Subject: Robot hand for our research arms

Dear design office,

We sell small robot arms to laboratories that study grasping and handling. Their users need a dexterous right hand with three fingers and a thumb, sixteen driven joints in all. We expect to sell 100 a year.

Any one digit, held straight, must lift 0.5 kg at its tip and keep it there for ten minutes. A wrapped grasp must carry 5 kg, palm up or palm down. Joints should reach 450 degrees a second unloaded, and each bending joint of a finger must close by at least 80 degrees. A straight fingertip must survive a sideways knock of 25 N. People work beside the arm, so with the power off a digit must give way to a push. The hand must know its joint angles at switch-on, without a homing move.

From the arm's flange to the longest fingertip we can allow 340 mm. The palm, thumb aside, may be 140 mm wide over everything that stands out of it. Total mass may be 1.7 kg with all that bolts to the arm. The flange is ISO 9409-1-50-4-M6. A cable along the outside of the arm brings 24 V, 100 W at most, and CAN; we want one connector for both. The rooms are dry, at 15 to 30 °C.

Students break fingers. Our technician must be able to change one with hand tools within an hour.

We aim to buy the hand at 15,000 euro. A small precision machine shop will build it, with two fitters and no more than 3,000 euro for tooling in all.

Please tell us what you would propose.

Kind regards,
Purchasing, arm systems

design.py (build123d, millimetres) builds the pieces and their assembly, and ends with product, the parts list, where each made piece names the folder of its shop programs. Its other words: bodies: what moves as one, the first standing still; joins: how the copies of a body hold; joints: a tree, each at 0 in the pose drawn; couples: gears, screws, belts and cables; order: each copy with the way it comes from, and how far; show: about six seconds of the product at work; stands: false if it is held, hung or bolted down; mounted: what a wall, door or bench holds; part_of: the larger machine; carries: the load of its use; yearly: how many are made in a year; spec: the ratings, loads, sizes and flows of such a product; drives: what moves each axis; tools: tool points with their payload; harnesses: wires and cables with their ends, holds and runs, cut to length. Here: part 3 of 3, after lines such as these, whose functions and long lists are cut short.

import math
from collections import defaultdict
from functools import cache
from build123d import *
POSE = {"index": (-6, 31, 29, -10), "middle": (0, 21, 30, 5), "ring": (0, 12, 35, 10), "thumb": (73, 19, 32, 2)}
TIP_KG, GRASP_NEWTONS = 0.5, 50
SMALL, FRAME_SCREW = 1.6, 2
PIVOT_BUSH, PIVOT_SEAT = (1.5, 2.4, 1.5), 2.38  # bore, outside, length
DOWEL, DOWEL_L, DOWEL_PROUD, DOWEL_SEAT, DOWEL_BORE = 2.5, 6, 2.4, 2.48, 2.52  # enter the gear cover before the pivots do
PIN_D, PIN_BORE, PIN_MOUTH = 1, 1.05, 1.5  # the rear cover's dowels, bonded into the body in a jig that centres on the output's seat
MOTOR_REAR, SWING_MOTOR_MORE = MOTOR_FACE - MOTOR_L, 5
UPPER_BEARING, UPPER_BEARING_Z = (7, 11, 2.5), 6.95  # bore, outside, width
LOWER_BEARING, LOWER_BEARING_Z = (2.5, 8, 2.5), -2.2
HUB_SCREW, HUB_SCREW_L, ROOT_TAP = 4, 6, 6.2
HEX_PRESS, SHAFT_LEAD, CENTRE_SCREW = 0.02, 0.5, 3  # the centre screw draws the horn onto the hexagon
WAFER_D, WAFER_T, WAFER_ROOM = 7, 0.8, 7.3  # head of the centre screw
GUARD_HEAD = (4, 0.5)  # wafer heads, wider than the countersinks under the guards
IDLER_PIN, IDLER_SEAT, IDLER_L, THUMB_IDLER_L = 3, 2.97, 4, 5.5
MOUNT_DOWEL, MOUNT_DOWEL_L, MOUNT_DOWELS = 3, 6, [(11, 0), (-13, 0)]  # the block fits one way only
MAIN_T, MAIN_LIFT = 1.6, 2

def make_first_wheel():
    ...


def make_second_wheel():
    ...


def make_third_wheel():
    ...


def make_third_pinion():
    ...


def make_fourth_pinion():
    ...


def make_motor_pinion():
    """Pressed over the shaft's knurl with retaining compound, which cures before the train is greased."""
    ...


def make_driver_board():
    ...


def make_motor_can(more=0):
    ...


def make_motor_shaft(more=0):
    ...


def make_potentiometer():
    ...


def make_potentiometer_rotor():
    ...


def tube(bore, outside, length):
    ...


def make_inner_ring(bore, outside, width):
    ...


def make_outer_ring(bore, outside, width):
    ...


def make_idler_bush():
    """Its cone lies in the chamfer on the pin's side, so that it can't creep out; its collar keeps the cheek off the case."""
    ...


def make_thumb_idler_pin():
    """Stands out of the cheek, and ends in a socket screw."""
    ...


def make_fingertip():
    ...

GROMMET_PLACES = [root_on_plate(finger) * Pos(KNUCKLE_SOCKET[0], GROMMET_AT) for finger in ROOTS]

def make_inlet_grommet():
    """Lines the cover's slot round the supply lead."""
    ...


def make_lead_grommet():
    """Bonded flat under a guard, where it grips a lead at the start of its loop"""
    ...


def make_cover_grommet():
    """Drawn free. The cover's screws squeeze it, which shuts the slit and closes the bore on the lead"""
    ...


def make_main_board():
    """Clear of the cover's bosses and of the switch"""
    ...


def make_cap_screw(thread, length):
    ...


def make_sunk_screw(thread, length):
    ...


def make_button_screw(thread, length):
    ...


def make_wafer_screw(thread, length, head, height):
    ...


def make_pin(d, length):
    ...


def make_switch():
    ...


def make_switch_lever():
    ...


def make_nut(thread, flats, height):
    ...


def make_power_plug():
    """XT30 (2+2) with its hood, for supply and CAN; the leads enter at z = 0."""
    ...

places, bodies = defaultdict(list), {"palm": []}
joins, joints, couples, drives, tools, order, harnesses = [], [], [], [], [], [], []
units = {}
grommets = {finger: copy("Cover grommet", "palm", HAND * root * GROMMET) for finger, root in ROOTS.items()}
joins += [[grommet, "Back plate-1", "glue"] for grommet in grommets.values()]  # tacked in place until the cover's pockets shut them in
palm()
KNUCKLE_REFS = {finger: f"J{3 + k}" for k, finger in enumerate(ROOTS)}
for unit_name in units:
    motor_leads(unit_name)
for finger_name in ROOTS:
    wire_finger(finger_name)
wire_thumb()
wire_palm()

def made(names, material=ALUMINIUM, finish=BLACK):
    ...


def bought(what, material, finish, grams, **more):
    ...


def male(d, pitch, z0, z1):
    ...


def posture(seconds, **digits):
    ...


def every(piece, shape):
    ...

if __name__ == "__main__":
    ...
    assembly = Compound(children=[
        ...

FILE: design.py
        *every("Third pinion", make_third_pinion()),  # Third pinion
        *every("Fourth pinion", make_fourth_pinion()),  # Fourth pinion
        *every("Third wheel", make_third_wheel()),  # Third wheel
        *every("Motor pinion", make_motor_pinion()),  # Motor pinion
        *every("First wheel", make_first_wheel()),  # First wheel
        *every("Second wheel", make_second_wheel()),  # Second wheel
        *every("Idler bush", make_idler_bush()),  # Idler bush
        *every("Thumb idler pin", make_thumb_idler_pin()),  # Thumb idler pin
        *every("Fingertip", make_fingertip()),  # Fingertip
        *every("Lead grommet", make_lead_grommet()),  # Lead grommet
        *every("Cover grommet", make_cover_grommet()),  # Cover grommet
        *every("Inlet grommet", make_inlet_grommet()),  # Inlet grommet
        *every("Main board", make_main_board()),  # Main board
        *every("Driver board left", make_driver_board()),  # Driver board left
        *every("Driver board right", make_driver_board()),  # Driver board right
        *every("Driver board root", make_driver_board()),  # Driver board root
        *every("Motor", make_motor_can()),  # Motor
        *every("Motor shaft", make_motor_shaft()),  # Motor shaft
        *every("Swing motor", make_motor_can(SWING_MOTOR_MORE)),  # Swing motor
        *every("Swing motor shaft", make_motor_shaft(SWING_MOTOR_MORE)),  # Swing motor shaft
        *every("Potentiometer", make_potentiometer()),  # Potentiometer
        *every("Potentiometer rotor", make_potentiometer_rotor()),  # Potentiometer rotor
        *every("Upper bearing outer", make_outer_ring(*UPPER_BEARING)),  # Upper bearing outer
        *every("Upper bearing inner", make_inner_ring(*UPPER_BEARING)),  # Upper bearing inner
        *every("Lower bearing outer", make_outer_ring(*LOWER_BEARING)),  # Lower bearing outer
        *every("Lower bearing inner", make_inner_ring(*LOWER_BEARING)),  # Lower bearing inner
        *every("Pivot bush", tube(*PIVOT_BUSH)),  # Pivot bush
        *every("Case dowel", make_pin(DOWEL, DOWEL_L)),  # Case dowel
        *every("Rear dowel", make_pin(PIN_D, DOWEL_L)),  # Rear dowel
        *every("Wrist dowel", make_pin(MOUNT_DOWEL, MOUNT_DOWEL_L)),  # Wrist dowel
        *every("Idler pin", make_pin(IDLER_PIN, IDLER_L)),  # Idler pin
        *every("Thumb pin", make_pin(IDLER_PIN, 8)),  # Thumb pin
        *every("Board spacer", tube(2.2, 4, MAIN_LIFT)),  # Board spacer
        *every("Cap screw M1.6x8", make_cap_screw(1.6, 8)),  # Cap screw M1.6x8
        *every("Cap screw M1.6x4", make_cap_screw(1.6, 4)),  # Cap screw M1.6x4
        *every("Cap screw M1.6x12", make_cap_screw(1.6, 12)),  # Cap screw M1.6x12
        *every("Cap screw M1.6x20", make_cap_screw(1.6, 20)),  # Cap screw M1.6x20
        *every("Cap screw M1.6x5", make_cap_screw(1.6, 5)),  # Cap screw M1.6x5
        *every("Cap screw M3x8", make_cap_screw(3, 8)),  # Cap screw M3x8
        *every("Cap screw M2x8", make_cap_screw(2, 8)),  # Cap screw M2x8
        *every("Cap screw M2x6", make_cap_screw(2, 6)),  # Cap screw M2x6
        *every("Cap screw M2x4", make_cap_screw(2, 4)),  # Cap screw M2x4
        *every("Cap screw M2.5x12", make_cap_screw(2.5, 12)),  # Cap screw M2.5x12
        *every("Cap screw M2.5x16", make_cap_screw(2.5, 16)),  # Cap screw M2.5x16
        *every("Cover nut", make_nut(2.5, 5, 2)),  # Cover nut
        *every("Sunk screw M1.6x3", make_sunk_screw(1.6, 3)),  # Sunk screw M1.6x3
        *every("Sunk screw M1.6x6", make_sunk_screw(1.6, 6)),  # Sunk screw M1.6x6
        *every("Sunk screw M1.6x12", make_sunk_screw(1.6, 12)),  # Sunk screw M1.6x12
        *every("Sunk screw M3x10", make_sunk_screw(3, 10)),  # Sunk screw M3x10
        *every("Button screw M3x8", make_button_screw(3, 8)),  # Button screw M3x8
        *every("Centre screw", make_wafer_screw(CENTRE_SCREW, 4, WAFER_D, WAFER_T)),  # Centre screw
        *every("Hub screw", make_button_screw(HUB_SCREW, HUB_SCREW_L)),  # Hub screw
        *every("Guard screw M1.6x12", make_wafer_screw(1.6, 12, *GUARD_HEAD)),  # Guard screw M1.6x12
        *every("Guard screw M1.6x2.5", make_wafer_screw(1.6, 2.5, *GUARD_HEAD)),  # Guard screw M1.6x2.5
        *every("Switch", make_switch()),  # Switch
        *every("Switch lever", make_switch_lever()),  # Switch lever
        *every("Switch nut", make_nut(6, 8, 1.6)),  # Switch nut
        *every("Power plug", make_power_plug()),  # Power plug
    ])

MOTOR = "coreless DC motor 12 x 15, hardened shaft 1 knurled to 1.08, 18 V, 33500 rpm, stall 4 mNm at 0.8 A, 0.3 mH, winding class F"
SWING_MOTOR = "coreless DC motor 12 x 20, hardened shaft 1 knurled to 1.08, 18 V, 33500 rpm, stall 7 mNm at 1.4 A, 0.2 mH, winding class F"
SENSOR = "hollow-shaft potentiometer 10k, 333 degrees, 10 x 10 x 2.2, D bore 2.5, flat toward the wiper's pad at mid-track"
TOGGLE = "toggle switch M6, short bush, on-off, SPST, 5 A 28 V DC"

product = {
    "name": "Dexterous robot hand, three fingers and thumb, 16 axes",
    "yearly": 100,
    "pieces": {
        **made("Palm plate, Back plate, Back cover, Root seat, Thumb support, Side wall, Mounting block, Wrist adapter, Swing bracket, Thumb cap, Plug saddle, Tie saddle"),
        **made("Actuator body, Gear cover, Rear cover left, Rear cover right, Rear cover root, Rear cover swing, Yoke base, Tip plate"),
        **made("Root cheek, Root idler cheek, Finger cheek, Finger idler cheek, Thumb cheek, Thumb idler cheek"),
        **made("Joining plate, Rear joining plate, Thumb end plate, Rear thumb end plate"),
        **made("Long guard, Short guard, Thumb guard", "aluminium 5052-H32"),
        **made("Arm ring, Tip core", finish="aluminium"),
        **made("Twist hub", "aluminium 7075-T6"),
        **made("Horn, Thumb idler pin", "stainless steel 303", "stainless steel"),
        **made("Output gear, Root gear, Third pinion, Fourth pinion, Third wheel", "case-hardening steel 16MnCr5", "steel"),
        **made("Second pinion, Motor pinion, Second wheel", "alloy steel 42CrMo4", "steel"),
        **made("First wheel", "brass C360", "brass"),
        **made("Upper bush, Lower bush", "phosphor bronze", "bronze"),
        **made("Idler bush", "acetal (POM)", "black plastic"),
        **made("Lead grommet, Cover grommet, Inlet grommet", "rubber", "black rubber"),
        **made("Fingertip", "silicone", "white plastic"),
        **made("Main board", "FR4", "black"),
        **made("Driver board left, Driver board right, Driver board root", "FR4", "green"),
        "Motor": bought(MOTOR, "steel, nickel plated", "nickel", 7.5),
        "Motor shaft": bought(MOTOR, "stainless steel", "steel", 0.12),
        "Swing motor": bought(SWING_MOTOR, "steel, nickel plated", "nickel", 10.5),
        "Swing motor shaft": bought(SWING_MOTOR, "stainless steel", "steel", 0.15),
        "Potentiometer": bought(SENSOR, "PPS", "black plastic", 0.3),
        "Potentiometer rotor": bought(SENSOR, "PPS", "white plastic", 0.05),
        "Upper bearing outer": bought("ball bearing MR117, 7 x 11 x 2.5", "bearing steel", "steel", 0.4),
        "Upper bearing inner": bought("ball bearing MR117, 7 x 11 x 2.5", "bearing steel", "steel", 0.2),
        "Lower bearing outer": bought("ball bearing MR82X, 2.5 x 8 x 2.5", "bearing steel", "steel", 0.43),
        "Lower bearing inner": bought("ball bearing MR82X, 2.5 x 8 x 2.5", "bearing steel", "steel", 0.09),
        "Pivot bush": bought("precision plain bush 1.5 H7 x 2.4 x 1.5, solid CuSn8", "phosphor bronze", "bronze", 0.04),
        "Case dowel": bought(f"hardened dowel pin ISO 8734, {DOWEL} x {DOWEL_L}", "hardened steel", "steel", 0.23),
        "Rear dowel": bought(f"hardened dowel pin ISO 8734, {PIN_D} x {DOWEL_L}", "hardened steel", "steel", 0.04),
        "Wrist dowel": {"bought": "ISO2338 3x6"},
        "Idler pin": {"bought": "ISO2338 3x4"},
        "Thumb pin": {"bought": "ISO2338 3x8"},
        "Board spacer": bought("aluminium spacer 2.2 x 4 x 2", "aluminium", "aluminium", 0.05),
        # Every screw is set with low-strength threadlocker
        **{name: {"bought": "ISO4762 " + name.split()[-1], "finish": "blackened steel"} for name in places if name.startswith("Cap screw")},
        **{f"Sunk screw M1.6x{length}": bought(f"countersunk socket screw M1.6x{length}, head 3", "steel 10.9", "blackened steel", round(0.02 + 0.013 * length, 2),
                                               threads=male(SMALL, 0.35, -0.7, -length)) for length in (3, 6, 12)},
        **{f"Guard screw M1.6x{length}": bought(f"wafer head socket screw M1.6x{length}, head 4 x 0.5", "steel 10.9", "blackened steel", round(0.04 + 0.013 * length, 2),
                                                threads=male(SMALL, 0.35, 0, -length)) for length in (2.5, 12)},
        "Sunk screw M3x10": {"bought": "ISO10642 M3x10", "finish": "blackened steel"},
        "Button screw M3x8": {"bought": "ISO7380 M3x8"},
        "Centre screw": bought("wafer head socket screw M3x4, head 7 x 0.8", "steel 10.9", "blackened steel", 0.39, threads=male(3, 0.5, 0, -4)),
        "Hub screw": {"bought": "ISO7380 M4x6", "finish": "blackened steel"},  # class 10.9
        "Cover nut": {"bought": "ISO4032 M2.5"},
        "Switch": bought(TOGGLE, "brass and thermoset", "nickel", 3, threads=male(6, 0.75, 0.5, 4.5)),
        "Switch lever": bought(TOGGLE, "brass", "chrome", 0.6),
        "Switch nut": bought("panel nut M6x0.75, 8 across flats", "brass", "nickel", 0.4, threads=[{**male(6, 0.75, 0, 1.6)[0], "male": False}]),
        "Power plug": bought("XT30 (2+2) plug with hood, 15 A and two signal pins", "PA6", "#f0a030 plastic", 4),
    },
    "bodies": bodies,
    "joins": joins,
    "joints": joints,
    "couples": couples,
    "drives": drives,
    "tools": tools,
    "harnesses": harnesses,
    "order": order,
    "show": [
        posture(1.2, index=(-20, 0, 0, 0), middle=(0, 0, 0, 0), ring=(20, 0, 0, 0), thumb=(20, 10, 0, 0)),
        posture(1.3, index=(-4, 58, 45, 25), middle=(-12, 15, 10, 10), ring=(-20, 10, 10, 10), thumb=(72, 15, 31, 35)),
        posture(1.0, index=(15, 15, 15, 10), middle=(12, 15, 15, 10), ring=(10, 15, 15, 10), thumb=(50, 55, 10, 10)),
        posture(1.5, index=(0, 62, 62, 50), middle=(0, 62, 62, 50), ring=(0, 62, 62, 50), thumb=(78, 15, 7, 52)),
        posture(1.0, **POSE),
    ],
    "stands": False,
    "mounted": ["Arm ring-1"],
    "part_of": "robot arm",
    "carries": [{"on": [units[f"{digit} 3"]["body"] for digit in POSE], "newtons": GRASP_NEWTONS},  # 5 kg in a wrapped grasp: palm down on the digits,
                {"on": ["Palm plate-1"], "newtons": GRASP_NEWTONS, "way": [0, 0, 1]}],  # palm up on the palm
    "spec": {"grams": 1280, "volts": 24, "watts": 100, "mates": [["Arm ring-1", "PCD 50"]]},
}
